We supply parts to small workshops that build and repair camera drones for indoor and close-range filming. They want a 3-inch ducted FPV drone frame, sold as a kit, that takes their own motors, propellers and electronics.

1. Volume 1,500 kits a year. Works cost aim: 35 euros a kit, tooling spread over three years.
2. Four 76 mm propellers, each ringed. Motors weigh 10 g, give 2.5 N of thrust, and mount by four M2 screws on a 12 mm circle with 6 mm free for the shaft end.
3. Without battery, the built frame fits a case pocket of 200 x 210 x 70 mm. Kit mass 100 g at most.
4. Flight board: M2 on a 25.5 mm square, 9 mm high. Video unit: 33.5 mm square, 13 mm high, M2 on a 25.5 or 20 mm square; it runs hot and needs air. A USB-C plug of 12.4 x 6.5 mm must reach both with the frame closed.
5. Camera: 20 mm wide, 16 g, two M2 holes a side, 16 mm apart. It tilts by hand from level to 40 degrees up, stays put under shocks of ten times gravity, and is shielded from motor vibration.
6. Battery: four cells, 16.8 V, 15 A steady, 30 A peak, 1.1 N, 30 mm wide, 60 mm long, XT30 plug. It is changed without tools. Each side of its holding must stand 70 N, and the connector a push of 30 N.
7. The camera mount survives a 50 N knock from the front.
8. Places for an 18 mm square positioning module with a clear view of the sky, a receiver of 18 x 11 x 3.2 mm, and two antennas with 3 mm stems.
9. Use at -10 to 40 °C, with crashes into walls and landings on concrete.
10. One key size opens the whole frame.

**Design reasoning**

**What sets the size**

A 76 mm propeller needs running clearance, so I take a 79 mm bore, which leaves 1.5 mm at the tips. With a lip for stiffness each ring is 90.6 mm across. Rotor axes 90 mm apart along the craft and 100 mm across give rings over 180.6 x 190.6 mm. The wider spacing across leaves 9.4 mm between the left and right lips, and the camera mount uses the space that opens ahead of it.

A camera mount set wholly ahead of the rings would add its 29 mm head: about 210 mm, with nothing to spare even along the pocket's longer side. Mine sits between the front rings and passes them by 1 mm, so the length is 181.5 mm.

**Who carries the motors**

The motors could stand on spokes moulded into the rings, or hang from a separate plate above them. Take an arm 7 mm wide, 2.5 mm thick and 39 mm long. In polycarbonate (2.4 GPa), 2.5 N turns its end by FL²/2EI = 0.088 rad. A propeller about 17 mm below then moves 1.5 mm sideways, which is the whole tip gap. In phenolic laminate (about 7 GPa) it moves 0.5 mm. The gap is 1.0 mm at its tightest, at the ribs and posts, so steady thrust leaves at least 0.5 mm for moulding tolerance and the arm's shaking. Whether that is enough is to be tested.

So a flat plate carries the motors, shafts down, and the rings stay free of spokes. Stress in an arm is 2.5 x 39.2 / 7.3 = about 13 MPa, against roughly 100 MPa for the laminate.

Carbon laminate would be several times stiffer. It loses on the cost aim, and it conducts, which I don't want against the power board. Aluminium of the same outline would add about 15 g and take a kit of up to 86 g past 100 g. The price of phenolic is a soft arm: with a 10 g motor it resonates near 90 Hz (k = 3EI/L³ = 3.2 N/mm).

**One moulding for rings, bay and legs**

The rings, the electronics bay, the screw posts and the feet become one polycarbonate guard, which stays tough in the cold. At 1,500 a year a mould pays, and it replaces many small parts. The skirts are 1.5 mm thick and the lip 1.4 mm. The bay walls taper from 1.5 mm at the foot to 1.0 mm at the top by their draft.

The mould has no slides. The flight board's port opens upward to the plate, the video unit's port opens downward, and the notches for the motor leads open upward. Fourteen brass inserts take the screws, since the frame is opened for repair.

**Stacking the electronics**

The flight board hangs under the plate (9 mm) with the video unit below it (13 mm) and 1.5 mm of air between, so the bay is 23.5 mm high. Set square, the video unit's corners would run 1.7 mm into the rings' lips. Turned by 45 degrees, its sides clear the lips by 5 mm and the walls by almost 9 mm, which leaves room for plugs and wires.

The unit stands on a 0.8 mm aluminium plate that spreads its heat. Slots in the plate let air reach the unit's underside. More air enters round the plate's edge, and an opening under the tail lets it out. The plate lies below the rings, so six moulded legs reach 5.5 mm down and keep its screw heads 0.9 mm off the ground.

**Camera mount and tilt**

Two cheeks of 7075 aluminium stand on the plate's nose and on the guard, joined by three turned spacers. Each is 1.5 mm thick along the beam and 2.5 mm at the head. Bent sheet can't change thickness, so they are milled. If the land under the lowest slot took the 50 N knock alone, it would see 50 x 6.25 / 2.1 = about 150 MPa. That is near the yield of die-cast aluminium, but about a third of that of 7075.

For the tilt, a screw in a curved slot with separate rubber bushes needs more pieces and can slip. I use one silicone disc a side as bearing, damper and brake. It is 0.4 mm oversize on the radius in a 22 mm bore.

- Needed: 16 g at ten times gravity is 1.6 N; on an assumed 5 mm lever that is 8 mN m.
- Given: 6% squeeze of silicone at 2.5 MPa, over 173 mm² with friction 0.5 at 11 mm, is about 150 mN m a disc. The slots in the disc lower this, but the margin is wide.

**Holding and connecting the battery**

The pack lies on the plate between two milled 7075 rails, so the flight board's screws are countersunk. A 15 mm loop-tape strap runs under both rails and closes through a wire buckle with hook tape: no tools. A rail's bar is 2 x 2.7 mm at mid-span. Even resting only on its screws, 32.6 mm apart, it sees 70 x 32.6 / 4 / 2.43 = 235 MPa, under half of 7075's yield of about 500 MPa.

A soft TPU holder rides on the strap, on top of the pack, and takes the positioning module and the receiver. There the module sees the sky.

A loose battery lead would flail near the propellers. The XT30 therefore stands through the plate's tail on a 1 mm FR4 board clamped between plate and guard. Even as a point load on the board's 17.6 mm span between the guard's walls, a 30 N push gives 30 x 17.6 / 4 / 1.67 = about 79 MPa in a strip 10 mm wide, against roughly 350 MPa for FR4.

**Wires**

Battery current is to run along the board to lead pads in the bay. Motor leads leave through 9.5 x 3.2 mm notches under the arms. The camera's cable runs back between the cheeks, and two bought silicone grommets on the cheeks hold the antennas.

**Assembly and service**

Inserts go into the guard hot, then the bottom plate is screwed on from below. The connector board is laid on the tail, and the plate, with its rails already fitted, closes it in. The cage is built on the bench with discs and grommets and set on with four screws. Holder and strap come last.

All 22 screws are M2 with a 1.3 mm socket. Four give access to the video unit from below; lifting the plate takes ten, because the cage stands on it.

**Check against the brief**

1. Volume suits the processes. Cost: not costed; this must be done before release, with the mould spread over 4,500 kits. The one-piece guard without slides, the phenolic plate and the flat bottom plate serve it; the milled cheeks work against it.
2. Propellers and motor pattern: met, with a 1.5 mm gap, 1.0 mm at the tightest, and a 6 mm hole for the shaft end. Thrust: met on stress. Arm resonance: to be tested.
3. Size: met, 182 x 191 x 62 mm. Mass: estimated at 76 g, perhaps 86 g with every screw and the strap; met either way, to be weighed.
4. Boards fit. Cooling: to be tested. USB: missed. A plug reaches the units only where their sockets line up with the ports, 17.5 x 9.5 mm and 14 mm wide, both on the left. The lower port opens into the front left ring, so the propeller there must be turned out of the plug's way. With the battery in, a motor that starts there would strike plug and fingers. The flight board's socket must sit about 15 to 16 mm above the rings' lower edge, so not every board will suit. Before release, both units must therefore get a short USB-C extension lead to a fixed socket clear of the propellers. The model doesn't have these leads and sockets yet. Still to be worked out are where the sockets sit, what holds them against the push and pull of a plug, how the leads pass the boards, and their mass, for which the kit has about 14 g left. The lead's own plug must be an angled one that stays inside the bay wall; whether it fits the almost 9 mm beside the video unit is to be tried.
5. Camera width and holes: met, but the four shoulder screws that hold it to the discs aren't in the kit yet and must be added. Holding and damping: to be tested. Tilt range: to be tried with a real camera, since its back must stay within 12.6 mm of the tilt axis where it passes the front spacer.
6. Pack: width and length met, with 39 mm between the strap's runs once the pack has spread them to the rails, and 70 mm between connector and cage. The strap's reach round a tall pack is to be tested. 70 N: met in the rails; the plate beside their screws sees 35 x 10 / 10.4 = about 34 MPa in a 10 mm strip, a third of the laminate's strength. The strap's seams, hooks and buckle are to be tested. 30 N push: met. 15 A: equal to the connector's rating, with nothing to spare. The board's copper and pads aren't drawn yet and must be sized for it; their heating and the connector's, also in 30 A bursts, are to be tested. There is no fuse or switch; pulling the plug isolates the craft.
7. Knock: met in the cheek. The guard under its front foot is to be tested.
8. Module, receiver and antennas: met, with a soft 17.8 mm tray, ribs that leave 2.9 mm for the 3.2 mm receiver, and 3 mm bores.
9. Cold, heat and crashes: to be tested. With 0.9 mm under the screw heads, rough ground will touch them, so the legs must be made longer; the pocket leaves 8 mm of height.
10. One key: met.

One more weakness: frame, pack, motors and camera make 76 + 112 + 40 + 16 = 244 g before any electronics, so the finished craft will pass 250 g. Whether that matters to the workshops must still be asked.

design.py (build123d, millimetres) builds the pieces and their assembly, and ends with product, the parts list, where each made piece names the folder of its shop programs. Its other words: bodies: what moves as one, the first standing still; joins: how the copies of a body hold; joints: a tree, each at 0 in the pose drawn; holds_by: the pair that keeps a setting, or hand, or load; cables: drawn only; order: each copy with the way it comes from, and how far; show: about six seconds of the product at work; part_of: the larger machine; in_place: wound, tied or threaded where it sits; carries: the load of its use; yearly: how many are made in a year; spec: the ratings, loads, sizes and flows of such a product; tools: tool points with their payload.

FILE: design.py
"""+x is forward, +y the craft's left, z up from the rings' lower edge in the middle of the four rotor axes.
The assembly stands on the guard's legs, LEG_H higher."""
from functools import cache
from itertools import pairwise
from math import acos, atan2, cos, degrees, hypot, radians, sin, sqrt, tan

from build123d import *


# ---- Layout
ROTOR_X, ROTOR_Y = 45, 50  # rotor axes: 135 mm over the diagonal
DECK_Z = 21  # top of the guard, underside of the main plate
SIDES = (1, -1)  # left, right
ROTORS = [(i * ROTOR_X, j * ROTOR_Y) for i in SIDES for j in SIDES]
SIDE_SCREW, TAIL_SCREW = (7.7, 28.3), (-36, 8.3)
NOSE_SCREW, FRONT_SCREW = (26.8, 11.3), (57.8, 10.3)
SIDE_SCREWS = [(i * SIDE_SCREW[0], j * SIDE_SCREW[1]) for i in SIDES for j in SIDES]
TAIL_SCREWS, NOSE_SCREWS, FRONT_SCREWS = ([(x, j * y) for j in SIDES] for x, y in (TAIL_SCREW, NOSE_SCREW, FRONT_SCREW))
FLOOR_X, FLOOR_Y = 29.5, 27  # screws of the bottom plate
FLOOR_SCREWS = [(FLOOR_X, 0), (0, FLOOR_Y), (-FLOOR_X, 0), (0, -FLOOR_Y)]

# ---- Ratings of the craft that is built on the frame
VOLTS, AMPS, PEAK_AMPS = 16.8, 15, 30  # four lithium cells
THRUST_N, BATTERY_N, CAMERA_KG = 2.5, 1.1, 0.016
STRAP_N, PLUG_N, KNOCK_N = 70, 30, 50  # on a rail, on the connector, on a cheek

# ---- M2 fasteners
M2, M2_PITCH, M2_CLEAR, M2_TAP_DRILL = 2, 0.4, 2.2, 1.6
M2_WIDE = 2.4  # where a cut piece meets the moulded guard or a bought unit
SINK_D, SINK_SOCKET = 4.5, 1.3  # ISO 10642 head
BUTTON_D, BUTTON_H, BUTTON_SOCKET = 3.5, 1.3, 1.3  # ISO 7380 pattern
SHORT_SCREW, MID_SCREW, LONG_SCREW = 6, 8, 10
LONG_INSERT, SHORT_INSERT = 6, 4  # heat-set inserts
KNURL_D, INSERT_D, INSERT_PILOT_D, INSERT_PILOT_L = 3, 2.7, 2.6, 0.6  # over the knurls, at their root, and the plain lead

# ---- Guard
DRAFT = 1
BORE_R, FLARE_R = 39.5, 3  # 1.5 mm tip gap round a 76 mm propeller, 1 mm at ribs and posts
RING_H, LIP_R, LIP_T, LIP_EDGE = 8.5, 45.3, 1.4, 0.7
LIP_Z = RING_H - LIP_T  # the mould's parting plane
SKIRT_R, COVE_R, WEDGE_R = 41.1, 2, 0.55
SIDE_BRIDGE_R, END_BRIDGE_R, OPENING_R = 15, 58, 0.9
WALL_R, WALL_T, WALL_CORNER_R, POST_BLEND_R = 40.05, 1.5, 2, 0.5
BAY_Y, BAY_TAIL_X, WEB_LEDGE = 31.1, -58, 0.9
BAY_OPEN_X, BAY_OPEN_Y, CROSSBAR_X = 26, 24, 33  # opening for the 33.5 mm video unit
TAIL_VENT_X = -55  # the bay's air leaves under the tail
RAMP_X, KERB_Z = (29.5, 40.5), 9.5
POST_R, CORE_FLOOR = 2.6, 1.5  # cored beyond the inserts
SEAT_MOUTH_D, SEAT_DRAFT = INSERT_D, 0.5  # 0.3 to 0.4 under the knurl, which melts into it
FRONT_POST_Z, FLOOR_BOSS_R = 3, 2.8
LEAD_NOTCH_W, LEAD_NOTCH_H = 9.5, 3.2  # under each arm, for the motor leads
TIE_RIB_W, TIE_RIB_H, TIE_RIB_PITCH = 1.6, 0.5, 4
# Two ports in the left wall pass a USB-C plug of 12.4 x 6.5; the lower one also a microSD card
PORT_AT, PORT_L, PORT_R, PORT_DRAFT = 26, 12, 1.5, 3
BOARD_PORT_ANGLE, BOARD_PORT_W, BOARD_PORT_H = 135, 17.5, 9.5  # flight board: down from the deck
VIDEO_PORT_ANGLE, VIDEO_PORT_W = 45, 14  # video unit: open below
# Six legs keep the bottom plate and its screw heads off the ground
LEG, LEG_H, LEG_L, LEG_T, LEG_R, LEG_RIB_T, LEG_DRAFT = (41, 6.6), 5.5, 8, 1.3, 1, 1.1, 0.5

# ---- Main plate
PLATE_T, PLATE_EDGE = 2.5, 0.3
PLATE_TOP = DECK_Z + PLATE_T
TAIL_X, NOSE_X, PLATE_Y, WAIST_R = -58.3, 29.8, 31.3, 39.2
TAIL_R, NOSE_R, SHOULDER_R, ROOT_R, NOTCH_R = 1.5, 2.8, 5, 4, 1.2
ARM_W, ARM_ANGLE, ARM_L = 7, 45, 48
MOTOR_PCD, MOTOR_HOLE_D = 12, 6  # motor base: 4 x M2 on a 12 mm circle
LOBE_R, LOBE_WAIST_R = 2.5, 4
STACK = 25.5  # flight board and video unit: M2 on a 25.5 mm square, set as a diamond
SLOT_Y, SLOT_L, SLOT_W = 25.6, 12.5, 2
NOTCH_X, CAGE_PLAY = 23.5, 0.2

# ---- Bottom plate
VIDEO_H, FLIGHT_BOARD_H, BAY_AIR = 13, 9, 1.5  # DJI O4 Pro unit, all-in-one board with its grommets, and the gap between them
FLOOR_TOP = DECK_Z - FLIGHT_BOARD_H - BAY_AIR - VIDEO_H
FLOOR_T, FLOOR_EAR_R, FLOOR_WAIST = 0.8, 3, 3.5
FLOOR_Z = FLOOR_TOP - FLOOR_T
SMALL_STACK = 20  # video unit: M2 on a 20 mm square
VENT_W, VENT_PITCH, VENT_LENGTHS = 3, 5, (19, 13, 33, 33, 33, 13, 19)

# ---- Connector board and AMASS XT30UPB-M
BOARD_T, BOARD_FRONT_X, BOARD_CORNER_R, BOARD_PLAY = 1, -32.5, 1, 0.3
BOARD_Z = DECK_Z - BOARD_T
XT30_X, XT30_L, XT30_W, XT30_H, XT30_PITCH = -48.4, 10.2, 5.2, 9.4, 5
XT30_WALL, XT30_DEPTH, XT30_CORNER_R, XT30_NOSE_R, XT30_PLAY = 0.6, 7, 0.8, 2.4, 0.2
PIN_D, PIN_H, PIN_TAIL_D, PIN_TAIL_L, PIN_HOLE_D = 2, 8.4, 1.6, 2.2, 1.8
PINS = [(XT30_X, j * XT30_PITCH / 2) for j in SIDES]

# ---- Camera cage: (x, z) in side view, y from the middle
BEAM_Y, HEAD_Y = (6.5, 8), (11, 13.5)
JOG_OUT_X, JOG_OUT_ANGLE, JOG_IN_X, JOG_IN_ANGLE = 59, 30, 59.7, 41
HEAD_OUT_X = JOG_OUT_X + (HEAD_Y[1] - BEAM_Y[1]) * tan(radians(JOG_OUT_ANGLE))
HEAD_IN_X = JOG_IN_X + (HEAD_Y[0] - BEAM_Y[0]) * tan(radians(JOG_IN_ANGLE))
FOOT_R, FOOT_T, BLEND_R = 2, 2.5, 1.5
CHEEK_X, BEAM_TOP, HEAD_TOP, KNEE_Z, WINDOW_TOP = NOSE_SCREW[0] - FOOT_R, 34.5, 39.5, 18.5, 28.7
REAR_SPACER, FRONT_SPACER, LOWER_SPACER = (NOSE_SCREW[0], 36.8), (65.4, 35.4), (66.5, 12.5)
LEDGE = (51.5, BEAM_Y[1] + BLEND_R)  # runs back from the front foot, on the guard's kerb
TIP, CHIN = (91.3, 15), (81.5, KERB_Z)
BROW = [(66.3, HEAD_TOP), (81.5, HEAD_TOP), (88, 34.5), TIP, CHIN]  # bevelled inside, clear of the lens
BROW_BEVEL, NECK_X = 1.8, 59.3
WINDOW = [(49.3, KERB_Z), (54, KNEE_Z), (48.5, WINDOW_TOP), (35.5, WINDOW_TOP), (30, KNEE_Z), (36, KERB_Z)]
HEEL_X, CHEEK_CORNER_R, CHEEK_INSIDE_R = 32.5, 1, 1.8
GILLS, GILL_END_X, GILL_W = [(50.3, 28.7), (53.3, 22.7), (55.6, 16.7)], 61.3, 3.2
SPACER_D, SPACER_CHAMFER = 3.5, 0.2
SPACER_THREAD, SPACER_DRILL = 5.5, 7  # depths
COUNTERBORE_D, COUNTERBORE_DEPTH = 4, BUTTON_H + 0.1  # the disc's tabs pass over the head
SOCKET_D, SOCKET_DEPTH = 2, 1.5  # in the cheeks, for the lower spacer
SPIGOT_D, SPIGOT_L = SOCKET_D - 0.1, SOCKET_DEPTH - 0.2
LUG, LUG_R, LUG_Z, LUG_T, LUG_HOLE_D = (41.2, 14.8), 4, 30.6, 2, 5.5

# ---- Silicone pieces
CAMERA, CAMERA_W, SEAT_D = (75.5, 25.2), 20, 22  # tilt axis; DJI O4 Pro camera, 20 mm wide
DISC_SQUEEZE, GROMMET_SQUEEZE = 0.4, 0.2  # on the radius, in the seats
DISC_FLANGE = HEAD_Y[0] - CAMERA_W / 2
DISC_T = HEAD_Y[1] - HEAD_Y[0] + 2 * DISC_FLANGE
DISC_IN_R, DISC_OUT_R, DISC_HOLE_R, DISC_HUB_R, DISC_RIM_R, DISC_RECESS = 12, 12.2, 5, 6.8, 10.4, 0.3
TAB_R, TAB_SPAN, TAB_ANGLE = 13.2, 34, 40
DISC_SLOT_R, DISC_SLOT_W, DISC_SLOT_FROM, DISC_SLOT_SPAN = 8.5, 2.2, 90, 58
# The camera's side holes are M2, 16 apart. Its shoulder screws (shoulder 3 x 4, head 5) tighten on its case and sit in an eye
# at the end of each slot; the eyes lie ahead of the axis, so that the camera's back passes the front spacer
CAMERA_HOLES, CAMERA_AHEAD, DISC_EYE_D = 16, 2, 2.8
TILT = (-TAB_ANGLE, 0)  # the camera looks along the tabs: from level to 40 degrees up
GROMMET_D, GROMMET_FLANGE, ANTENNA_D, GROMMET_MOUTH = 9.2, 1.2, 3, 0.2  # for 3 mm antenna stems

# ---- Strap rails
RAIL_X, RAIL_Y, RAIL_H, RAIL_BOSS_R, RAIL_BAR_W = 16.3, 23.3, 6.8, 2.1, 2
RAIL_DIP, RAIL_DIP_X, RAIL_DIP_R = 0.6, 11.2, 10  # the bar lies lower than the bosses
RAIL_TAPER_X, RAIL_BLEND_R = 11.5, 8
ARCH_L, ARCH_H, ARCH_R = 23, 3.5, 2
RAIL_SCREWS = [(i * RAIL_X, j * RAIL_Y) for i in SIDES for j in SIDES]

# ---- Module holder
HOLDER_Y, HOLDER_Z, HOLDER_W, HOLDER_H, HOLDER_CORNER_R = 1.5, 44.8, 23.4, 7.5, 1.5
HOLDER_GAP, TRAY_L, BOX_L, HOLDER_FLOOR, HOLDER_EDGE = 16, 23.4, 7.5, 1.5, 0.4
MODULE, MODULE_DEPTH, PLUG_W, TRENCH_W = 17.8, 4, 9, 3.5  # the soft tray grips an 18 mm positioning module
PAD_T, PAD_W = 0.8, 12.5  # on the tray's rear wall
TRAY_X, BOX_X, BOX_POCKET = (HOLDER_GAP + TRAY_L) / 2, -(HOLDER_GAP + BOX_L) / 2, (4, MODULE)
GRIP_Y, GRIP_W, GRIP_GAP, GRIP_LEAD = 5.4, 1.2, 2.9, 0.8  # two ribs pinch a receiver of 18 x 11 x 3.2
KEEPER_L, KEEPER_W, KEEPER_T, KEEPER_Y, SADDLE_W = 18.6, 5, 2, 8.5, 10  # belt loop round the strap

# ---- Battery strap: its middle line is drawn round circles (y, z, radius; + turns left), from the sewn end to the tip
STRAP_W, STRAP_T, STRAP_TIP_R, HOOK_T = 15, 1.5, 3, 1
SEAM_X, SEAM_W, SEAM_DEPTH = 5.5, 0.3, 0.2
TACKS, TIP_SEAM = (3, 4.5), 2.5  # two bar tacks close the eye, so far from the sewn end; the last seam lies so far from the tip
STRAP_LOW, STRAP_MID = PLATE_TOP + STRAP_T / 2, HOLDER_Z + HOLDER_FLOOR + STRAP_T / 2
KEEPER_Z = HOLDER_FLOOR + STRAP_T - 0.3  # the keepers pinch the strap
EYE, CROWN, CROWN_R = (-24.2, 37.5, -2.4), (3.5, 15.6), 40
STRAP_PATH = [
    (-25.6, 28, 0), (-28, 34.1, 2.4), EYE, (-21.6, 33, 2.4),  # eye sewn round the buckle
    (-21.1, STRAP_LOW + 2.9, 2.9), (-15.5, STRAP_LOW + 5, 5),  # under the right rail
    (-7, STRAP_MID - 3.6, -3.6), (9.5, STRAP_MID - 3.6, -3.6),  # through the holder
    (17.5, STRAP_LOW + 4.4, 4.4), (21.3, STRAP_LOW + 8.3, 8.3),  # under the left rail
    (12, 37.6, 14), (*CROWN, CROWN_R - STRAP_T - HOOK_T), (-3.8, 35.6, 16.3),  # back over the top
    (-22.3, 48.3, -3.9), (*CROWN, -CROWN_R), (23, 51.2, 0),  # through the buckle and folded back
]
HOOK_PATH = STRAP_PATH[-3:]  # the hook tape lines the folded-back end and lies in the loop pile
BUCKLE_L, BUCKLE_H, BUCKLE_R, BUCKLE_WIRE, BUCKLE_GAP = 19.4, 10, 4, 1.8, 0.5
BUCKLE_Z = EYE[1] + abs(EYE[2]) - (STRAP_T + BUCKLE_WIRE) / 2

ON_BASE, UNDER_TOP = (Align.CENTER, Align.CENTER, Align.MIN), (Align.CENTER, Align.CENTER, Align.MAX)


def level(z):
    return Plane.XY.offset(z)


def side_view(y):
    """Sketches in (x, z) at that y; its normal points to -y."""
    return Plane.XZ.offset(-y)


def polar(r, angle):
    return r * cos(radians(angle)), r * sin(radians(angle))


def nearest(vertices, points):
    return [min(vertices, key=lambda v: hypot(v.X - x, v.Y - y)) for x, y in points]


def four_lobes(x, y, r, side_r, end_r, inset=0):
    """Four circles at (+-x, +-y) joined by hollow arcs, drawn inset from that outline."""
    side = Vector(0, y + sqrt((r + side_r) ** 2 - x**2))
    end = Vector(x + sqrt((r + end_r) ** 2 - y**2), 0)
    a, b = (Vector(x, y) + (c - Vector(x, y)).normalized() * (r - inset) for c in (end, side))
    crown = Vector(x, y) + ((a - b).normalized().cross(Vector(0, 0, -1))) * (r - inset)
    with BuildSketch(mode=Mode.PRIVATE) as lobes:
        with BuildLine():
            for i in SIDES:
                RadiusArc((i * a.X, -i * a.Y), (i * a.X, i * a.Y), end_r + inset)
                RadiusArc((i * b.X, i * b.Y), (-i * b.X, i * b.Y), side_r + inset)
                for j in SIDES:
                    ThreePointArc(*((i * p.X, j * p.Y) for p in (a, crown, b)))
        make_face()
    return lobes.sketch.face() if lobes.sketch.face().normal_at().Z > 0 else -lobes.sketch.face()


def drafted(face, z, height, angle):
    """A face set at z and drawn up or down; it narrows by that angle as it goes, or widens if that is negative."""
    with BuildPart(mode=Mode.PRIVATE) as prism:
        extrude(face.moved(Pos(0, 0, z)), amount=abs(height), dir=(0, 0, height))
        draft([f for f in prism.faces() if abs(f.normal_at().Z) < 0.5], Plane((0, 0, z), z_dir=(0, 0, height)), angle)
    return prism.part


def guard_outline(inset=0):
    return four_lobes(ROTOR_X, ROTOR_Y, LIP_R, SIDE_BRIDGE_R, END_BRIDGE_R, inset)


def between_rings(ring_r):
    """What lies inside the bridges and outside the four rings."""
    with BuildSketch(mode=Mode.PRIVATE) as between:
        add(guard_outline(LIP_R - BORE_R))
        with Locations(ROTORS):
            Circle(ring_r, mode=Mode.SUBTRACT)
    return between.sketch


def waisted(x0, x1, half_width, ring_r):
    """A rectangle along the craft, hollowed by the four rings."""
    with BuildSketch(mode=Mode.PRIVATE) as shape:
        with Locations(((x0 + x1) / 2, 0)):
            Rectangle(x1 - x0, 2 * half_width)
        for x, y in ROTORS:
            with Locations(Pos(x, y) * Rot(0, 0, 90 if y > 0 else -90)):
                Circle(ring_r, mode=Mode.SUBTRACT)
    return max(shape.faces(), key=lambda f: f.area)


def arm_places(reach):
    """Places on the four arms, that far in from the rotor axes, with x along the arm."""
    return [Pos(x, y) * Rot(0, 0, degrees(atan2(y / ROTOR_Y * tan(radians(ARM_ANGLE)), x / ROTOR_X))) * Pos(-reach, 0) for x, y in ROTORS]


def notch(angle, width, end_z, mouth_z):
    """What a port takes out of the guard, square to one side of the boards' diamond; it widens from its round-cornered end to its mouth."""
    with BuildPart(mode=Mode.PRIVATE) as port:
        add(drafted(Pos(PORT_AT, 0) * Face.make_rect(PORT_L, width), end_z, mouth_z - end_z, -PORT_DRAFT))
        fillet(port.edges().filter_by(Axis.X).filter_by_position(Axis.Z, end_z - 0.01, end_z + 0.01), PORT_R)
    return port.part.rotate(Axis.Z, angle)


def video_port():
    """Through skirt, lip and wall, up to the video unit's top."""
    return notch(VIDEO_PORT_ANGLE, VIDEO_PORT_W, FLOOR_TOP + VIDEO_H, FLOOR_TOP)


def make_bay_walls():
    """The guard's raised centre: walls that follow the rings, with the screw posts."""
    height = DECK_Z - LIP_Z
    with BuildSketch(mode=Mode.PRIVATE) as room:
        add(waisted(BAY_TAIL_X + WALL_T, FRONT_SCREW[0] + WALL_T, BAY_Y - WALL_T, WALL_R + WALL_T))
        with Locations(SIDE_SCREWS + TAIL_SCREWS + NOSE_SCREWS):
            Circle(POST_R + height * tan(radians(DRAFT)), mode=Mode.SUBTRACT)
        fillet([v for v in sharp(room.face()) if v.X < CROSSBAR_X], POST_BLEND_R)
    with BuildSketch(mode=Mode.PRIVATE) as outside:
        add(waisted(BAY_TAIL_X, FRONT_SCREW[0], BAY_Y, WALL_R))
        fillet([v for v in sharp(outside.face()) if v.X < NOSE_X], WALL_CORNER_R)
    with BuildPart(mode=Mode.PRIVATE) as walls:
        add(drafted(outside.face(), LIP_Z, height, DRAFT))
        add(drafted(max(room.faces(), key=lambda f: f.area), LIP_Z, height, -DRAFT), mode=Mode.SUBTRACT)
        # The walls ramp down to a kerb beside the cage
        with BuildSketch(Plane.XZ):
            Polygon((RAMP_X[0], DECK_Z), (RAMP_X[1], KERB_Z), (2 * ROTOR_X, KERB_Z), (2 * ROTOR_X, DECK_Z), align=None)
        extrude(amount=BAY_Y, both=True, mode=Mode.SUBTRACT)
        # Step for the connector board
        with Locations((BOARD_FRONT_X + BOARD_PLAY, 0, BOARD_Z)):
            Box(ROTOR_X, 2 * BAY_Y, BOARD_T, align=(Align.MAX, Align.CENTER, Align.MIN), mode=Mode.SUBTRACT)
        for place in arm_places(WALL_R + WALL_T / 2):
            add(drafted(place * Face.make_rect(4 * WALL_T, LEAD_NOTCH_W), DECK_Z, -LEAD_NOTCH_H, PORT_DRAFT), mode=Mode.SUBTRACT)
        add(notch(BOARD_PORT_ANGLE, BOARD_PORT_W, DECK_Z - BOARD_PORT_H, DECK_Z), mode=Mode.SUBTRACT)
    return walls.part


@cache
def make_guard():
    lean = tan(radians(DRAFT))
    with BuildSketch() as openings:
        add(between_rings(LIP_R))
        for x0, x1 in ((BAY_TAIL_X - WEB_LEDGE, TAIL_VENT_X), (-CROSSBAR_X, -BAY_OPEN_X), (BAY_OPEN_X, CROSSBAR_X)):
            with Locations(((x0 + x1) / 2, 0)):
                Rectangle(x1 - x0, ROTOR_Y, mode=Mode.SUBTRACT)
        with GridLocations(0, BAY_OPEN_Y + BAY_Y + WEB_LEDGE, 1, 2):
            Rectangle(ROTOR_X, BAY_Y + WEB_LEDGE - BAY_OPEN_Y, mode=Mode.SUBTRACT)
    with BuildSketch() as relief:
        add(between_rings(SKIRT_R))
        fillet(sharp(relief.face()), WEDGE_R)
    with BuildSketch() as lip:
        add(guard_outline())
        add(openings.sketch, mode=Mode.SUBTRACT)
        fillet(sharp(lip.face()), OPENING_R)
    with BuildPart() as guard:
        # Lip over rings and bridges
        extrude(lip.sketch.moved(Pos(0, 0, LIP_Z)), amount=LIP_T, dir=(0, 0, 1))
        fillet(guard.edges().group_by(Axis.Z)[-1], LIP_EDGE)
        # Skirt, blended into the lip
        add(drafted(guard_outline(LIP_R - SKIRT_R), LIP_Z, -LIP_Z, DRAFT))
        underside = guard.faces().filter_by(Plane.XY).filter_by_position(Axis.Z, LIP_Z - 0.01, LIP_Z + 0.01).sort_by(SortBy.AREA)[-1]
        fillet(underside.inner_wires()[0].edges(), COVE_R)
        # Four flared ducts
        for x, y in ROTORS:
            with BuildSketch(Plane((x, y, 0), x_dir=(0, y, 0), z_dir=(y, 0, 0))) as duct:
                throat = (BORE_R + RING_H * lean, RING_H)
                Polygon((0, 0), (BORE_R, 0), throat, (LIP_R, RING_H), (LIP_R, RING_H + 1), (0, RING_H + 1), align=None)
                fillet(nearest(duct.vertices(), [throat]), FLARE_R)
            revolve(axis=Axis((x, y, 0), (0, 0, 1)), mode=Mode.SUBTRACT)
        # A pair of ribs where front and rear rings meet
        for y in (j * ROTOR_Y + k * TIE_RIB_PITCH / 2 for j in SIDES for k in SIDES):
            rib = drafted(Pos(0, y) * Face.make_rect(2 * (ROTOR_X - BORE_R + TIE_RIB_H), TIE_RIB_W), 0, RING_H + TIE_RIB_H, DRAFT)
            add(rib.fillet(FLARE_R + TIE_RIB_H, rib.edges().group_by(Axis.Z)[-1].filter_by(Axis.Y)))
        # Posts under the cage's front feet
        with Locations(FRONT_SCREWS):
            Cone(POST_R, POST_R - KERB_Z * lean, KERB_Z, align=ON_BASE)
        # Cored out from below to an even wall
        add(drafted(relief.face(), LIP_Z, -LIP_Z, -DRAFT), mode=Mode.SUBTRACT)
        for x, y in ROTORS:
            inward = degrees(atan2(-y, -x))
            ray = Vector(polar(1, inward - 80))
            with BuildSketch(Plane((x, y, 0), x_dir=ray, z_dir=ray.cross(Vector(0, 0, 1)))):
                back = SKIRT_R - LIP_T / 2
                Polygon((back, LIP_Z), (back, LIP_Z - COVE_R), (back + COVE_R, LIP_Z), align=None)
            revolve(axis=Axis((x, y, 0), (0, 0, 1)), revolution_arc=160)
        add(make_bay_walls())
        add(video_port(), mode=Mode.SUBTRACT)
        # Bosses under the lip
        for places, z, r in ((FLOOR_SCREWS, FLOOR_TOP, FLOOR_BOSS_R), (FRONT_SCREWS, FRONT_POST_Z, POST_R - 0.2)):
            with Locations([(x, y, z) for x, y in places]):
                Cone(r - (LIP_Z - z) * lean, r, LIP_Z - z, align=ON_BASE)
        # Legs, each tied to the skirt by a rib
        in_skirt = SKIRT_R - LIP_T / 2
        legs = [(Pos(i * LEG[0], j * LEG[1]) * Rot(0, 0, 90 - 90 * j), 0, ROTOR_Y - in_skirt - LEG[1]) for i in SIDES for j in SIDES]
        legs += [(Pos(0, j * ROTOR_Y) * Rot(0, 0, 90), in_skirt - ROTOR_X, ROTOR_X - in_skirt) for j in SIDES]
        blade = drafted(Face.make_rect(LEG_L, LEG_T), -LEG_H, LEG_H + LIP_Z, -LEG_DRAFT)
        blade = blade.fillet(LEG_R, blade.edges().group_by(Axis.Z)[0].filter_by(Axis.Y))
        for place, y0, y1 in legs:
            add(place * blade)
            add(drafted(place * Pos(0, (y0 + y1) / 2) * Face.make_rect(LEG_RIB_T, y1 - y0), 0, LIP_Z, -LEG_DRAFT))
        # Seats for the inserts, cored on beyond them
        for places, mouth, bottom in (
            (SIDE_SCREWS + NOSE_SCREWS, DECK_Z, LIP_Z + CORE_FLOOR),
            (TAIL_SCREWS, BOARD_Z, LIP_Z + CORE_FLOOR),
            (FRONT_SCREWS, KERB_Z, FRONT_POST_Z + CORE_FLOOR),
            (FLOOR_SCREWS, FLOOR_TOP, LIP_Z),
        ):
            depth = abs(mouth - bottom)
            with Locations([Plane((x, y, mouth), z_dir=(0, 0, mouth - bottom)) for x, y in places]):
                Cone(SEAT_MOUTH_D / 2 - depth * tan(radians(SEAT_DRAFT)), SEAT_MOUTH_D / 2, depth, align=UNDER_TOP, mode=Mode.SUBTRACT)
    return guard.part


def sharp(face):
    """The corners of a face at which its edges aren't tangent."""
    corners = []
    for vertex in face.vertices():
        at = Vector(vertex)
        ways = [e.tangent_at(t) for e in face.edges() for t in (0, 1) if (e.position_at(t) - at).length < 1e-4]
        if ways[0].cross(ways[1]).length > 0.02:
            corners.append(vertex)
    return corners


def xt30_outline(grow=0):
    """Square at the right end, round at the left, so that the plug goes in one way."""
    with BuildSketch(mode=Mode.PRIVATE) as outline:
        Rectangle(XT30_W + 2 * grow, XT30_L + 2 * grow)
        fillet(outline.vertices().group_by(Axis.Y)[-1], XT30_NOSE_R + grow)
        fillet(outline.vertices().group_by(Axis.Y)[0], XT30_CORNER_R + grow)
    return outline.face()


def stack_holes(square):
    return [polar(square / sqrt(2), 90 * k) for k in range(4)]


MOTOR_HOLES = [(x + u, y + v) for x, y in ROTORS for u, v in stack_holes(MOTOR_PCD / sqrt(2))]
SUNK_HOLES = SIDE_SCREWS + TAIL_SCREWS + stack_holes(STACK)
FLOOR_HOLES = FLOOR_SCREWS + stack_holes(STACK) + stack_holes(SMALL_STACK)


@cache
def plate_outline():
    lobe = MOTOR_PCD / 2 / sqrt(2)
    with BuildSketch(mode=Mode.PRIVATE) as outline:
        add(waisted(TAIL_X, NOSE_X, PLATE_Y, WAIST_R))
        fillet(outline.vertices().group_by(Axis.X)[0], TAIL_R)
        fillet(outline.vertices().group_by(Axis.X)[-1], NOSE_R)
        fillet(sharp(outline.face()), SHOULDER_R)
        # The cheeks pass down through a notch in the nose
        with Locations((NOTCH_X, 0)):
            Rectangle(NOSE_X, 2 * (BEAM_Y[1] + CAGE_PLAY), align=(Align.MIN, Align.CENTER), mode=Mode.SUBTRACT)
        fillet(sharp(outline.face()), NOTCH_R)
        with Locations(arm_places(ARM_L / 2)):
            Rectangle(ARM_L, ARM_W)
        with Locations(arm_places(0)):
            add(four_lobes(lobe, lobe, LOBE_R, LOBE_WAIST_R, LOBE_WAIST_R))
        fillet(sharp(outline.face()), ROOT_R)
    return outline.face()


@cache
def plate_cutouts():
    with BuildSketch(mode=Mode.PRIVATE) as cutouts:
        with Locations((XT30_X, 0)):
            add(xt30_outline(XT30_PLAY))
        with GridLocations(0, 2 * SLOT_Y, 1, 2):
            SlotOverall(SLOT_L, SLOT_W)
    return cutouts.sketch


def make_main_plate():
    with BuildPart() as plate:
        extrude(plate_outline(), amount=PLATE_T, dir=(0, 0, 1))
        chamfer(plate.edges().group_by(Axis.Z)[-1], PLATE_EDGE)
        extrude(plate_cutouts(), amount=PLATE_T, dir=(0, 0, 1), mode=Mode.SUBTRACT)
        with Locations(level(PLATE_T)):
            with Locations(ROTORS):
                Hole(MOTOR_HOLE_D / 2)
            with Locations(MOTOR_HOLES + RAIL_SCREWS + NOSE_SCREWS):
                Hole(M2_CLEAR / 2)
            # The flight board hangs on ISO 10642 screws too, so that the pack lies flat on the deck
            with Locations(SUNK_HOLES):
                CounterSinkHole(M2_CLEAR / 2, SINK_D / 2, counter_sink_angle=90)
    return plate.part


def make_bottom_plate():
    """Carries the video unit and spreads its heat"""
    with BuildPart() as plate:
        with BuildSketch():
            with BuildLine():
                for a, b in pairwise([*FLOOR_SCREWS, FLOOR_SCREWS[0]]):
                    SagittaArc(a, b, FLOOR_WAIST)
            make_face()
            offset(amount=FLOOR_EAR_R)
            with Locations(FLOOR_HOLES):
                Circle(M2_WIDE / 2, mode=Mode.SUBTRACT)
            for k, length in enumerate(VENT_LENGTHS):
                with Locations(Rot(0, 0, 45) * Pos(0, (k - len(VENT_LENGTHS) // 2) * VENT_PITCH)):
                    SlotOverall(length, VENT_W, mode=Mode.SUBTRACT)
        extrude(amount=FLOOR_T)
    return plate.part


def board_outline():
    with BuildSketch(mode=Mode.PRIVATE) as outline:
        add(waisted(TAIL_X, BOARD_FRONT_X, PLATE_Y, WAIST_R))
        fillet(outline.vertices().group_by(Axis.X)[0], TAIL_R)
        fillet(outline.vertices().group_by(Axis.X)[-1], BOARD_CORNER_R)
    return outline.face()


def make_connector_board():
    with BuildPart() as board:
        extrude(board_outline(), amount=BOARD_T, dir=(0, 0, 1))
        for places, d in ((TAIL_SCREWS, M2_WIDE), (PINS, PIN_HOLE_D)):
            with Locations([(x, y, BOARD_T) for x, y in places]):
                Hole(d / 2)
    return board.part


def make_xt30_housing():
    with BuildPart() as housing:
        extrude(xt30_outline(), amount=XT30_H, dir=(0, 0, 1))
        extrude(Pos(0, 0, XT30_H) * xt30_outline(-XT30_WALL), amount=XT30_DEPTH, dir=(0, 0, -1), mode=Mode.SUBTRACT)
        with GridLocations(0, XT30_PITCH, 1, 2):
            Hole(PIN_D / 2)
    return housing.part


def make_xt30_pin():
    with BuildPart() as pin:
        Cylinder(PIN_D / 2, PIN_H, align=ON_BASE)
        fillet(pin.edges().sort_by(Axis.Z)[-1], PIN_D / 3)
        with Locations((0, 0, -PIN_TAIL_L)):
            Cylinder(PIN_TAIL_D / 2, PIN_TAIL_L, align=ON_BASE)
        # The split tip springs in the socket
        with Locations((0, 0, PIN_H)):
            Box(PIN_D, 0.25, PIN_H, mode=Mode.SUBTRACT)
            Box(0.25, PIN_D, PIN_H, mode=Mode.SUBTRACT)
    return pin.part


@cache
def cheek_profile():
    ear_x, ear_z = REAR_SPACER
    ear_root, neck = (ear_x + FOOT_R, BEAM_TOP), (NECK_X, BEAM_TOP)
    heel, knee = (HEEL_X, KERB_Z), (CHEEK_X, KNEE_Z)
    with BuildSketch(mode=Mode.PRIVATE) as profile:
        with BuildLine():
            Polyline((ear_x + FOOT_R, ear_z), ear_root, neck, *BROW, *WINDOW, heel, knee, (CHEEK_X, ear_z))
            ThreePointArc((CHEEK_X, ear_z), (ear_x, ear_z + FOOT_R), (ear_x + FOOT_R, ear_z))
        make_face()
        fillet(nearest(profile.vertices(), [ear_root, neck, *WINDOW[1:-1]]), CHEEK_INSIDE_R)
        fillet(sharp(profile.face()), CHEEK_CORNER_R)
    return profile.face()


@cache
def cheek_openings():
    """The gills and the disc's seat."""
    with BuildSketch(mode=Mode.PRIVATE) as openings:
        for x, z in GILLS:
            with Locations(((x + GILL_END_X) / 2, z)):
                SlotOverall(GILL_END_X - x, GILL_W)
        with Locations(CAMERA):
            Circle(SEAT_D / 2)
    return openings.sketch


@cache
def make_left_cheek():
    inner, outer = BEAM_Y[0], HEAD_Y[1]
    tip = TIP[0] + 1
    with BuildPart() as cheek:
        # Plan: the beam steps out to the head
        with BuildSketch(level(KERB_Z)):
            Polygon((CHEEK_X, inner), (JOG_IN_X, inner), (HEAD_IN_X, HEAD_Y[0]), (tip, HEAD_Y[0]), (tip, outer),
                    (HEAD_OUT_X, outer), (JOG_OUT_X, BEAM_Y[1]), (CHEEK_X, BEAM_Y[1]), align=None)
        extrude(amount=HEAD_TOP - KERB_Z)
        extrude(side_view(outer) * cheek_profile(), amount=outer - inner, dir=(0, -1, 0), mode=Mode.INTERSECT)
        for (x0, z0), (x1, z1) in pairwise(BROW):
            edge = Vector(x1 - x0, 0, z1 - z0)
            run = edge.normalized() * BROW_BEVEL * 2
            with BuildSketch(Plane(Vector(x0, HEAD_Y[0], z0) - run, x_dir=(0, 1, 0), z_dir=edge)):
                Polygon((0, 0), (0, -BROW_BEVEL), (BROW_BEVEL, 0), align=None)
            extrude(amount=(edge + run * 2).length, mode=Mode.SUBTRACT)
        # Rear foot and antenna lug, each blended up into the beam
        for (x, y), r, z, thick in ((NOSE_SCREW, FOOT_R, PLATE_TOP, FOOT_T), (LUG, LUG_R, LUG_Z, LUG_T)):
            with BuildSketch(level(z)):
                with Locations((x, y)):
                    Circle(r)
                    Rectangle(2 * r, y - BEAM_Y[1], align=(Align.CENTER, Align.MAX))
            extrude(amount=thick)
            with BuildSketch(Plane.YZ.offset(x)):
                with Locations((BEAM_Y[1] + BLEND_R, z + thick + BLEND_R)):
                    Rectangle(BLEND_R, BLEND_R, align=(Align.MAX, Align.MAX))
                    Circle(BLEND_R, mode=Mode.SUBTRACT)
            extrude(amount=r, both=True)
        # Front foot
        heel = (FRONT_SCREW[0] - FOOT_R, outer)
        with BuildSketch(level(KERB_Z)) as foot:
            Polygon(LEDGE, (LEDGE[0], BEAM_Y[1]), (JOG_OUT_X, BEAM_Y[1]), (HEAD_OUT_X, outer), heel, (heel[0], LEDGE[1]), align=None)
            fillet(nearest(foot.vertices(), [heel]), FOOT_R)
        extrude(amount=FOOT_T)
        extrude(side_view(outer) * cheek_openings(), amount=outer - inner, dir=(0, -1, 0), mode=Mode.SUBTRACT)
        with Locations((*NOSE_SCREW, PLATE_TOP + FOOT_T), (*FRONT_SCREW, KERB_Z + FOOT_T)):
            Hole(M2_WIDE / 2, FOOT_T)
        with Locations((*LUG, LUG_Z + LUG_T)):
            Hole(LUG_HOLE_D / 2, LUG_T)
        with Locations(side_view(inner)):
            with Locations(REAR_SPACER, FRONT_SPACER):
                Hole(M2_CLEAR / 2)
        with Locations(side_view(HEAD_Y[0]) * Pos(*LOWER_SPACER)):
            Hole(SOCKET_D / 2, SOCKET_DEPTH)
        with Locations(side_view(outer) * Pos(*FRONT_SPACER)):
            Hole(COUNTERBORE_D / 2, COUNTERBORE_DEPTH)
    return cheek.part


def make_right_cheek():
    with BuildPart() as cheek:
        add(mirror(make_left_cheek(), Plane.XZ, mode=Mode.PRIVATE))
    return cheek.part


def spacer(length):
    """Round standoff along z from 0, tapped M2 at both ends."""
    with BuildPart() as standoff:
        Cylinder(SPACER_D / 2, length, align=ON_BASE)
        chamfer(standoff.edges().filter_by(GeomType.CIRCLE), SPACER_CHAMFER)
        with Locations(Pos(0, 0, length), Rot(180, 0, 0)):
            Hole(M2 / 2, SPACER_THREAD)
            Hole(M2_TAP_DRILL / 2, SPACER_DRILL)
    return standoff.part


def make_rear_spacer():
    return spacer(2 * BEAM_Y[0])


def make_front_spacer():
    return spacer(2 * HEAD_Y[0])


def make_lower_spacer():
    """A strut with a spigot at each end; the cheeks are pushed against its shoulders as their feet are screwed down."""
    with BuildPart() as strut:
        Cylinder(SPIGOT_D / 2, 2 * (HEAD_Y[0] + SPIGOT_L), align=ON_BASE)
        with Locations((0, 0, SPIGOT_L)):
            Cylinder(SPACER_D / 2, 2 * HEAD_Y[0], align=ON_BASE)
        chamfer([face.outer_wire().edge() for face in strut.faces().filter_by(Plane.XY)], SPACER_CHAMFER)
    return strut.part


def make_damping_disc():
    """Axis z; the camera bears on z = 0, and the tabs lie on x."""
    seat, web = SEAT_D / 2 + DISC_SQUEEZE, DISC_T - DISC_FLANGE
    with BuildPart() as disc:
        with BuildSketch(Plane.XZ):
            Polygon((DISC_HOLE_R, 0), (DISC_IN_R, 0), (DISC_IN_R, DISC_FLANGE), (seat, DISC_FLANGE), (seat, web),
                    (DISC_OUT_R, web), (DISC_OUT_R, DISC_T), (DISC_HOLE_R, DISC_T), align=None)
            # A thinner diaphragm between hub and rim
            for z, turn in ((0, 0), (DISC_T, 180)):
                with Locations(((DISC_HUB_R + DISC_RIM_R) / 2, z)):
                    Trapezoid(DISC_RIM_R - DISC_HUB_R, DISC_RECESS, 60, rotation=turn, align=(Align.CENTER, Align.MIN), mode=Mode.SUBTRACT)
        revolve(axis=Axis.Z)
        # Two tabs to turn it by
        for angle in (0, 180):
            ray = Vector(polar(1, angle - TAB_SPAN / 2))
            with BuildSketch(Plane((0, 0, web), x_dir=ray, z_dir=ray.cross(Vector(0, 0, 1)))):
                with Locations((seat, 0)):
                    Rectangle(TAB_R - seat, DISC_FLANGE, align=(Align.MIN, Align.MIN))
            revolve(axis=Axis.Z, revolution_arc=TAB_SPAN)
        with BuildSketch():
            for start in (DISC_SLOT_FROM, 360 - DISC_SLOT_FROM - DISC_SLOT_SPAN):
                SlotArc(Edge.make_circle(DISC_SLOT_R, start_angle=start, end_angle=start + DISC_SLOT_SPAN), DISC_SLOT_W)
            with Locations([(CAMERA_AHEAD, j * CAMERA_HOLES / 2) for j in SIDES]):
                Circle(DISC_EYE_D / 2)
        extrude(amount=DISC_T, mode=Mode.SUBTRACT)
    return disc.part


def make_antenna_grommet():
    """Axis z; its groove is centred on z = 0."""
    waist, top, bore = LUG_HOLE_D / 2 + GROMMET_SQUEEZE, LUG_T / 2 + GROMMET_FLANGE, ANTENNA_D / 2
    half = [(bore, top - GROMMET_MOUTH), (bore + GROMMET_MOUTH, top), (GROMMET_D / 2, top), (GROMMET_D / 2, LUG_T / 2), (waist, LUG_T / 2)]
    with BuildPart() as grommet:
        with BuildSketch(Plane.XZ) as section:
            Polygon(*[(r, -z) for r, z in half], *half[::-1], align=None)
            fillet(nearest(section.vertices(), [(GROMMET_D / 2, j * top) for j in SIDES]), GROMMET_FLANGE / 3)
        revolve(axis=Axis.Z)
    return grommet.part


def rail_outline():
    """Two bosses on x, and a bar along their -y side."""
    bar = RAIL_BAR_W - RAIL_BOSS_R
    run = Vector(RAIL_TAPER_X - RAIL_X, bar)
    touch = Vector(RAIL_X, 0) + Vector(polar(RAIL_BOSS_R, degrees(atan2(run.Y, run.X) - acos(RAIL_BOSS_R / run.length))))
    with BuildSketch(mode=Mode.PRIVATE) as outline:
        with BuildLine():
            Line((-RAIL_X, -RAIL_BOSS_R), (RAIL_X, -RAIL_BOSS_R))
            Polyline(touch, (RAIL_TAPER_X, bar), (-RAIL_TAPER_X, bar), (-touch.X, touch.Y))
            for i in SIDES:
                ThreePointArc((i * RAIL_X, -RAIL_BOSS_R), (i * (RAIL_X + RAIL_BOSS_R), 0), (i * touch.X, touch.Y))
        make_face()
        fillet(sharp(outline.face()), RAIL_BLEND_R)
    return outline.face()


def make_strap_rail():
    with BuildPart() as rail:
        extrude(rail_outline(), amount=RAIL_H, dir=(0, 0, 1))
        with BuildSketch(Plane.XZ):
            RectangleRounded(ARCH_L, 2 * ARCH_H, ARCH_R)
            with Locations((0, RAIL_H - RAIL_DIP + RAIL_DIP_R)):
                SlotCenterToCenter(2 * RAIL_DIP_X, 2 * RAIL_DIP_R)
        extrude(amount=RAIL_BOSS_R, both=True, mode=Mode.SUBTRACT)
        with GridLocations(2 * RAIL_X, 0, 2, 1):
            Hole(M2 / 2)
    return rail.part


def make_module_holder():
    """Rides on the strap: a tray for the positioning module ahead of it, a pocket for the receiver behind."""
    with BuildPart() as holder:
        with BuildSketch():
            for x, length in ((TRAY_X, TRAY_L), (BOX_X, BOX_L)):
                with Locations((x, 0)):
                    RectangleRounded(length, HOLDER_W, HOLDER_CORNER_R)
        extrude(amount=HOLDER_H, taper=DRAFT)
        fillet(holder.edges().group_by(Axis.Z)[-1], HOLDER_EDGE)
        # The strap passes over a saddle and under two keepers
        Box(KEEPER_L, SADDLE_W, HOLDER_FLOOR, align=ON_BASE)
        with Locations([(0, j * KEEPER_Y, KEEPER_Z) for j in SIDES]):
            Box(KEEPER_L, KEEPER_W, KEEPER_T, align=ON_BASE)
        for x, size, depth in (
            (TRAY_X - PAD_T / 2, (MODULE + PAD_T, MODULE), MODULE_DEPTH),
            (TRAY_X + (MODULE - TRENCH_W) / 2 - HOLDER_EDGE, (TRENCH_W, MODULE - 2 * HOLDER_EDGE), HOLDER_H - HOLDER_FLOOR),
            (TRAY_X + TRAY_L / 2, (2 * TRENCH_W, PLUG_W), HOLDER_H - HOLDER_FLOOR),
            (BOX_X, BOX_POCKET, HOLDER_H - HOLDER_FLOOR),
        ):
            with BuildSketch(level(HOLDER_H)):
                with Locations((x, 0)):
                    RectangleRounded(*size, 0.6)
            extrude(amount=-depth, taper=DRAFT, mode=Mode.SUBTRACT)
        # A pad presses the module forward
        pad = Pos(TRAY_X - MODULE / 2 - PAD_T, 0) * Face.make_rect(2 * PAD_T, PAD_W)
        add(drafted(pad, HOLDER_H - MODULE_DEPTH, MODULE_DEPTH, DRAFT))
        # Ribs in the receiver's pocket, with a lead-in
        wall, stand = BOX_X - BOX_POCKET[0] / 2, BOX_POCKET[0] - GRIP_GAP
        for j in SIDES:
            rib = drafted(Pos(wall, j * GRIP_Y) * Face.make_rect(2 * stand, GRIP_W), HOLDER_FLOOR, HOLDER_H - HOLDER_FLOOR - HOLDER_EDGE, DRAFT / 2)
            add(rib.chamfer(GRIP_LEAD, None, rib.edges().group_by(Axis.Z)[-1].sort_by(Axis.X)[-1:]))
        # The tray's floor is cored from below
        with BuildSketch():
            with Locations((TRAY_X - TRENCH_W / 2 - 1, 0)):
                RectangleRounded(MODULE - TRENCH_W - 2, MODULE, 1)
        extrude(amount=HOLDER_H - MODULE_DEPTH - HOLDER_FLOOR, taper=DRAFT, mode=Mode.SUBTRACT)
    return holder.part


def strap_runs(shift=0, path=STRAP_PATH):
    """The strap's straight runs as (start, end) in (y, z), that far to the left of its middle line."""
    runs = []
    for (y0, z0, r0), (y1, z1, r1) in pairwise(path):
        heading = atan2(z1 - z0, y1 - y0) - (radians(90) - acos((r1 - r0) / hypot(y1 - y0, z1 - z0)))
        left = Vector(-sin(heading), cos(heading))
        runs.append((Vector(y0, z0) - left * (r0 - shift), Vector(y1, z1) - left * (r1 - shift)))
    return runs


def strap_band(left, right, path=STRAP_PATH):
    """The side view of the layer between two offsets from the middle line."""
    with BuildSketch(mode=Mode.PRIVATE) as band:
        with BuildLine():
            edges = [strap_runs(left, path), strap_runs(right, path)]
            for runs in edges:
                for a, b in runs:
                    Line(a, b)
                for (a, b), (c, _) in pairwise(runs):
                    TangentArc(b, c, tangent=b - a)
            Line(edges[0][0][0], edges[1][0][0])
            Line(edges[0][-1][1], edges[1][-1][1])
        make_face()
    return band.face()


def tape(left, right, path):
    """A layer of the strap along that path, with a rounded tip."""
    with BuildPart(mode=Mode.PRIVATE) as layer:
        extrude(Plane.YZ * strap_band(left, right, path), amount=STRAP_W / 2, both=True)
        tip = layer.faces().sort_by_distance((0, *tuple(strap_runs((left + right) / 2, path)[-1][1])[:2]))[0]
        fillet(tip.edges().sort_by(SortBy.LENGTH)[:2], STRAP_TIP_R)
    return layer.part


def make_battery_strap():
    """Loop tape with a smooth facing, which lies to the left of its path."""
    first, *_, last = strap_runs(STRAP_T / 2)
    with BuildPart() as strap:
        add(tape(STRAP_T / 2, -STRAP_T / 2, STRAP_PATH))
        for j in SIDES:
            extrude(Plane.YZ.offset(j * SEAM_X) * strap_band(STRAP_T / 2, STRAP_T / 2 - SEAM_DEPTH), amount=SEAM_W / 2, both=True, mode=Mode.SUBTRACT)
        with BuildSketch(Plane.YZ):
            for (a, b), along in [*((first, tack) for tack in TACKS), (last[::-1], TIP_SEAM)]:
                way = (b - a).normalized()
                with Locations(a + way * along):
                    Rectangle(SEAM_W, 2 * SEAM_DEPTH, rotation=degrees(atan2(way.Y, way.X)))
        extrude(amount=SEAM_X, both=True, mode=Mode.SUBTRACT)
    return strap.part


def make_hook_tape():
    with BuildPart() as hooks:
        add(tape(-STRAP_T / 2, -STRAP_T / 2 - HOOK_T, HOOK_PATH))
    return hooks.part


def make_buckle():
    """Wire ring in the xz plane; its ends meet in the lower bar, on z = 0, inside the strap's eye."""
    x = BUCKLE_L / 2
    with BuildPart() as buckle:
        with BuildLine(Plane.XZ):
            FilletPolyline((BUCKLE_GAP / 2, 0), (x, 0), (x, BUCKLE_H), (-x, BUCKLE_H), (-x, 0), (-BUCKLE_GAP / 2, 0), radius=BUCKLE_R)
        with BuildSketch(Plane.YZ.offset(BUCKLE_GAP / 2)):
            Circle(BUCKLE_WIRE / 2)
        sweep()
    return buckle.part


def make_button_screw(length):
    with BuildPart() as screw:
        with BuildSketch(Plane.XZ):
            with BuildLine():
                rim, crown = (BUTTON_D / 2, 0.3), (M2 / 2, BUTTON_H)
                Polyline(crown, (0, BUTTON_H), (0, -length), (M2_TAP_DRILL / 2, -length), (M2 / 2, 0.2 - length), (M2 / 2, 0), (BUTTON_D / 2, 0), rim)
                RadiusArc(crown, rim, BUTTON_H)
            make_face()
        revolve(axis=Axis.Z)
        with BuildSketch(level(BUTTON_H)):
            RegularPolygon(BUTTON_SOCKET / 2, 6, major_radius=False)
        extrude(amount=-0.9, mode=Mode.SUBTRACT)
    return screw.part


def make_countersunk_screw(length):
    with BuildPart() as screw:
        with BuildSketch(Plane.XZ):
            Polygon((0, 0), (0, -length), (M2_TAP_DRILL / 2, -length), (M2 / 2, 0.2 - length), (M2 / 2, (M2 - SINK_D) / 2), (SINK_D / 2, 0), align=None)
        revolve(axis=Axis.Z)
        with BuildSketch():
            RegularPolygon(SINK_SOCKET / 2, 6, major_radius=False)
        extrude(amount=-0.8, mode=Mode.SUBTRACT)
    return screw.part


def make_insert(length):
    """Drawn at the root of its knurls, which stand out to KNURL_D and melt into the seat"""
    with BuildPart() as insert:
        Cylinder(INSERT_PILOT_D / 2, length, align=UNDER_TOP)
        Cylinder(INSERT_D / 2, length - INSERT_PILOT_L, align=UNDER_TOP)
        Hole(M2 / 2)
    return insert.part


def point(x=0, y=0, z=0):
    """Where a point of the frame lies when it stands on its legs."""
    return [x, y, z + LEG_H]


def at(x=0, y=0, z=0):
    return Pos(*point(x, y, z))


def across(centre, y, side, turn=0):
    """A place at (x, z) and y on that side, with z pointing outward and x turned up from forward."""
    x, z = polar(1, turn)
    return Plane(point(centre[0], side * y, centre[1]), x_dir=(x, 0, z), z_dir=(0, side, 0)).location

if __name__ == "__main__":
    FLIP = Rot(180, 0, 0)
    short_screw, mid_screw, long_screw = (make_button_screw(n) for n in (SHORT_SCREW, MID_SCREW, LONG_SCREW))
    plate_screw, long_insert, short_insert = make_countersunk_screw(MID_SCREW), make_insert(LONG_INSERT), make_insert(SHORT_INSERT)
    rail, disc, grommet, pin = make_strap_rail(), make_damping_disc(), make_antenna_grommet(), make_xt30_pin()
    assembly = Compound(children=[
        at() * make_guard(),  # Guard-1
        *[at(x, y, DECK_Z) * long_insert for x, y in SIDE_SCREWS + NOSE_SCREWS],  # Long insert
        *[at(x, y, BOARD_Z) * long_insert for x, y in TAIL_SCREWS],  # Long insert
        *[at(x, y, KERB_Z) * short_insert for x, y in FRONT_SCREWS],  # Short insert
        *[at(x, y, FLOOR_TOP) * FLIP * short_insert for x, y in FLOOR_SCREWS],  # Short insert
        at(0, 0, FLOOR_Z) * make_bottom_plate(),  # Bottom plate-1
        at(0, 0, BOARD_Z) * make_connector_board(),  # Connector board-1
        at(XT30_X, 0, DECK_Z) * make_xt30_housing(),  # XT30 housing-1
        *[at(x, y, DECK_Z) * pin for x, y in PINS],  # XT30 pin
        at(0, 0, DECK_Z) * make_main_plate(),  # Main plate-1
        *[at(0, j * RAIL_Y, PLATE_TOP) * Rot(0, 0, 90 - 90 * j) * rail for j in SIDES],  # Strap rail
        *[at(x, y, DECK_Z) * FLIP * mid_screw for x, y in RAIL_SCREWS],  # Rail screw
        *[at(x, y, PLATE_TOP) * plate_screw for x, y in SIDE_SCREWS + TAIL_SCREWS],  # Plate screw
        at() * make_left_cheek(),  # Left cheek-1
        at() * make_right_cheek(),  # Right cheek-1
        across(REAR_SPACER, -BEAM_Y[0], 1) * make_rear_spacer(),  # Rear spacer-1
        across(FRONT_SPACER, -HEAD_Y[0], 1) * make_front_spacer(),  # Front spacer-1
        across(LOWER_SPACER, -HEAD_Y[0] - SPIGOT_L, 1) * make_lower_spacer(),  # Lower spacer-1
        *[across(REAR_SPACER, BEAM_Y[1], j) * short_screw for j in SIDES],  # Short screw
        *[across(FRONT_SPACER, HEAD_Y[1] - COUNTERBORE_DEPTH, j) * short_screw for j in SIDES],  # Short screw
        *[at(x, y, KERB_Z + FOOT_T) * short_screw for x, y in FRONT_SCREWS],  # Short screw
        *[at(x, y, FLOOR_Z) * FLIP * short_screw for x, y in FLOOR_SCREWS],  # Short screw
        *[at(x, y, PLATE_TOP + FOOT_T) * long_screw for x, y in NOSE_SCREWS],  # Nose screw
        *[across(CAMERA, CAMERA_W / 2, j, TAB_ANGLE) * disc for j in SIDES],  # Damping disc
        *[at(LUG[0], j * LUG[1], LUG_Z + LUG_T / 2) * grommet for j in SIDES],  # Antenna grommet
        at() * make_battery_strap(),  # Battery strap-1
        at() * make_hook_tape(),  # Hook tape-1
        at(0, EYE[0], BUCKLE_Z) * make_buckle(),  # Buckle-1
        at(0, HOLDER_Y, HOLDER_Z) * make_module_holder(),  # Module holder-1
    ])


def copies(name, first, last):
    return [f"{name}-{k}" for k in range(first, last + 1)]


def button_screw(length):
    return {"bought": f"button head socket screw M2x{length} with nylon locking patch", **STAINLESS, "grams": round(0.06 + 0.02 * length, 2),
            "threads": [{"male": True, "d": M2, "pitch": M2_PITCH, "from": [0, 0, 0], "to": [0, 0, -length]}]}


def heat_set_insert(length):
    return {"bought": f"knurled brass heat-set insert M2x{length}, {KNURL_D} over the knurls, for a {SEAT_MOUTH_D} hole", "material": "brass C360", "finish": "brass",
            "grams": round(0.027 * length, 2), "threads": [{"male": False, "d": M2, "pitch": M2_PITCH, "from": [0, 0, 0], "to": [0, 0, -length]}]}


UP, DOWN, LEFT, RIGHT = [0, 0, 1], [0, 0, -1], [0, 1, 0], [0, -1, 0]
ANODISED = {"material": "aluminium 6061-T6", "finish": "aluminium"}
HIGH_STRENGTH = {"material": "aluminium 7075-T6", "finish": "aluminium"}
STAINLESS = {"material": "stainless steel 304", "finish": "stainless steel"}
XT30 = "AMASS XT30UPB-M connector 15 A"
DISCS = list(zip(("left", "right"), SIDES, copies("Damping disc", 1, 2), ("Left cheek-1", "Right cheek-1")))

product = {
    "name": "3-inch ducted FPV quadcopter frame",
    "yearly": 1500,
    "pieces": {
        "Guard": {"folder": "guard", "material": "PC", "finish": "clear"},
        "Main plate": {"folder": "main_plate", "material": "phenolic laminate", "finish": "#1b1b1d plastic"},
        "Bottom plate": {"folder": "bottom_plate", **ANODISED},
        "Left cheek": {"folder": "left_cheek", **HIGH_STRENGTH},
        "Right cheek": {"folder": "right_cheek", **HIGH_STRENGTH},
        "Rear spacer": {"folder": "rear_spacer", **ANODISED},
        "Front spacer": {"folder": "front_spacer", **ANODISED},
        "Lower spacer": {"folder": "lower_spacer", **ANODISED},
        "Strap rail": {"folder": "strap_rail", **HIGH_STRENGTH},
        "Damping disc": {"folder": "damping_disc", "material": "silicone", "finish": "#e3e1e0 rubber"},
        "Antenna grommet": {"bought": f"silicone grommet, bore {ANTENNA_D}, hole {LUG_HOLE_D}, panel {LUG_T}", "material": "silicone", "finish": "#e6e6ea rubber", "grams": 0.2},
        "Module holder": {"folder": "module_holder", "material": "TPU", "finish": "white plastic"},
        "Battery strap": {"folder": "battery_strap", "material": "fabric", "finish": "black fabric"},
        "Hook tape": {"folder": "hook_tape", "material": "fabric", "finish": "black fabric"},
        "Buckle": {"folder": "buckle", **STAINLESS},  # hard-drawn wire, polished
        "Connector board": {"folder": "connector_board", "material": "FR4", "finish": "#a8842f plastic"},
        "XT30 housing": {"bought": XT30, "material": "PA6", "finish": "#f7b916 plastic", "grams": 0.3},
        "XT30 pin": {"bought": XT30, "material": "brass C360", "finish": "gold", "grams": 0.25},
        "Long insert": heat_set_insert(LONG_INSERT),
        "Short insert": heat_set_insert(SHORT_INSERT),
        "Plate screw": {"bought": f"ISO10642 M2x{MID_SCREW}", "finish": "blackened steel"},  # also with a nylon locking patch
        "Short screw": button_screw(SHORT_SCREW),
        "Rail screw": button_screw(MID_SCREW),
        "Nose screw": button_screw(LONG_SCREW),
    },
    "bodies": {"frame": ["Guard-1"], **{f"{name} camera mount": [disc] for name, _, disc, _ in DISCS}},
    "joins": [
        # The inserts are pressed in hot
        *[[insert, "Guard-1", "press"] for insert in copies("Long insert", 1, 8) + copies("Short insert", 1, 6)],
        *[[pin, "Connector board-1", "solder"] for pin in copies("XT30 pin", 1, 2)],
        ["Antenna grommet-1", "Left cheek-1", "snap"],
        ["Antenna grommet-2", "Right cheek-1", "snap"],
        ["Battery strap-1", "Hook tape-1", "sew"],
        # One end of the strap is wound round the buckle's bar and bar-tacked; the other is lashed through rails and holder and closed by its hooks
        *[["Battery strap-1", held, "tie"] for held in ("Buckle-1", "Strap rail-2", "Module holder-1")],
    ],
    "joints": [{"name": f"{name} tilt", "type": "hinge", "on": "frame", "moves": f"{name} camera mount", "at": point(CAMERA[0], j * HEAD_Y[0], CAMERA[1]),
                "axis": RIGHT, "holds_by": [disc, cheek]} for name, j, disc, cheek in DISCS],
    # One rail: four lithium cells, 16.8 V, 15 A steady and 30 A peak, from the XT30 through the board's copper to two lead pads.
    # A surge diode lies across it. As on all such craft there is no fuse or switch: pulling the plug isolates it.
    # The kit has no cells, motors, flight board or wires; the builder solders the flight board's leads and its capacitor to those pads.
    "cables": [],
    # Both discs share the camera's weight; it is listed on one
    "tools": [{"on": "Damping disc-1", "at": point(CAMERA[0], 0, CAMERA[1]), "payload_kg": CAMERA_KG}],
    "carries": [{"on": ["Main plate-1"], "newtons": BATTERY_N}],
    "part_of": "FPV quadcopter",
    "spec": {
        "grams": 76,
        "size": [182, 191, None],
        "volts": VOLTS,
        "mates": [["Main plate-1", f"PCD {MOTOR_PCD}"]],
        "loads": [
            *[{"on": "Main plate-1", "newtons": THRUST_N, "way": UP, "at": point(x, y, DECK_Z)} for x, y in ROTORS],
            {"on": "Strap rail-1", "newtons": STRAP_N, "way": UP, "at": point(0, RAIL_Y - RAIL_BAR_W / 2, PLATE_TOP + ARCH_H)},
            {"on": "XT30 housing-1", "newtons": PLUG_N, "way": DOWN, "at": point(XT30_X, 0, DECK_Z + XT30_H)},
            {"on": "Left cheek-1", "newtons": KNOCK_N, "way": [-1, 0, 0], "at": point(TIP[0], HEAD_Y[1], TIP[1])},
        ],
    },
    "order": [
        {"put": ["Guard-1"]},
        {"put": copies("Long insert", 1, 8) + copies("Short insert", 1, 2), "from": UP, "travel": 20},
        {"put": copies("Short insert", 3, 6), "from": DOWN, "travel": 10},
        {"put": ["Bottom plate-1"], "from": DOWN, "travel": 10},
        {"put": copies("Short screw", 7, 10), "from": DOWN, "travel": 10},
        {"group": "power", "steps": [
            {"put": ["Connector board-1"]},
            {"put": ["XT30 housing-1", *copies("XT30 pin", 1, 2)], "from": UP, "travel": 10},
        ]},
        {"put": ["@power"], "from": UP, "travel": 10},
        {"group": "deck", "steps": [
            {"put": ["Main plate-1"]},
            {"put": copies("Strap rail", 1, 2), "from": UP, "travel": 10},
            {"put": copies("Rail screw", 1, 4), "from": DOWN, "travel": 12},
        ]},
        {"put": ["@deck"], "from": UP, "travel": 20},
        {"put": copies("Plate screw", 1, 6), "from": UP, "travel": 20},
        {"group": "cage", "steps": [
            {"put": ["Left cheek-1"]},
            {"put": ["Rear spacer-1", "Front spacer-1", "Lower spacer-1"], "from": RIGHT, "travel": 15},
            {"put": ["Short screw-1", "Short screw-3"], "from": LEFT, "travel": 20},
            {"put": ["Right cheek-1"], "from": RIGHT, "travel": 15},
            {"put": ["Short screw-2", "Short screw-4"], "from": RIGHT, "travel": 20},
            {"put": ["Damping disc-1"], "from": LEFT, "travel": 12},
            {"put": ["Damping disc-2"], "from": RIGHT, "travel": 12},
            {"put": copies("Antenna grommet", 1, 2), "from": UP, "travel": 15},
        ]},
        {"put": ["@cage"], "from": UP, "travel": 30},
        {"put": copies("Nose screw", 1, 2) + copies("Short screw", 5, 6), "from": UP, "travel": 40},
        {"put": ["Module holder-1", "Buckle-1", "Hook tape-1"], "from": UP, "travel": 30},
        {"put": ["Battery strap-1"], "in_place": "threaded"},
    ],
    "show": [
        {"move": {"left tilt": TILT[0], "right tilt": TILT[0]}, "seconds": 2},
        {"move": {"left tilt": sum(TILT) / 2, "right tilt": sum(TILT) / 2}, "seconds": 2},
        {"move": {"left tilt": TILT[1], "right tilt": TILT[1]}, "seconds": 2},
    ],
}
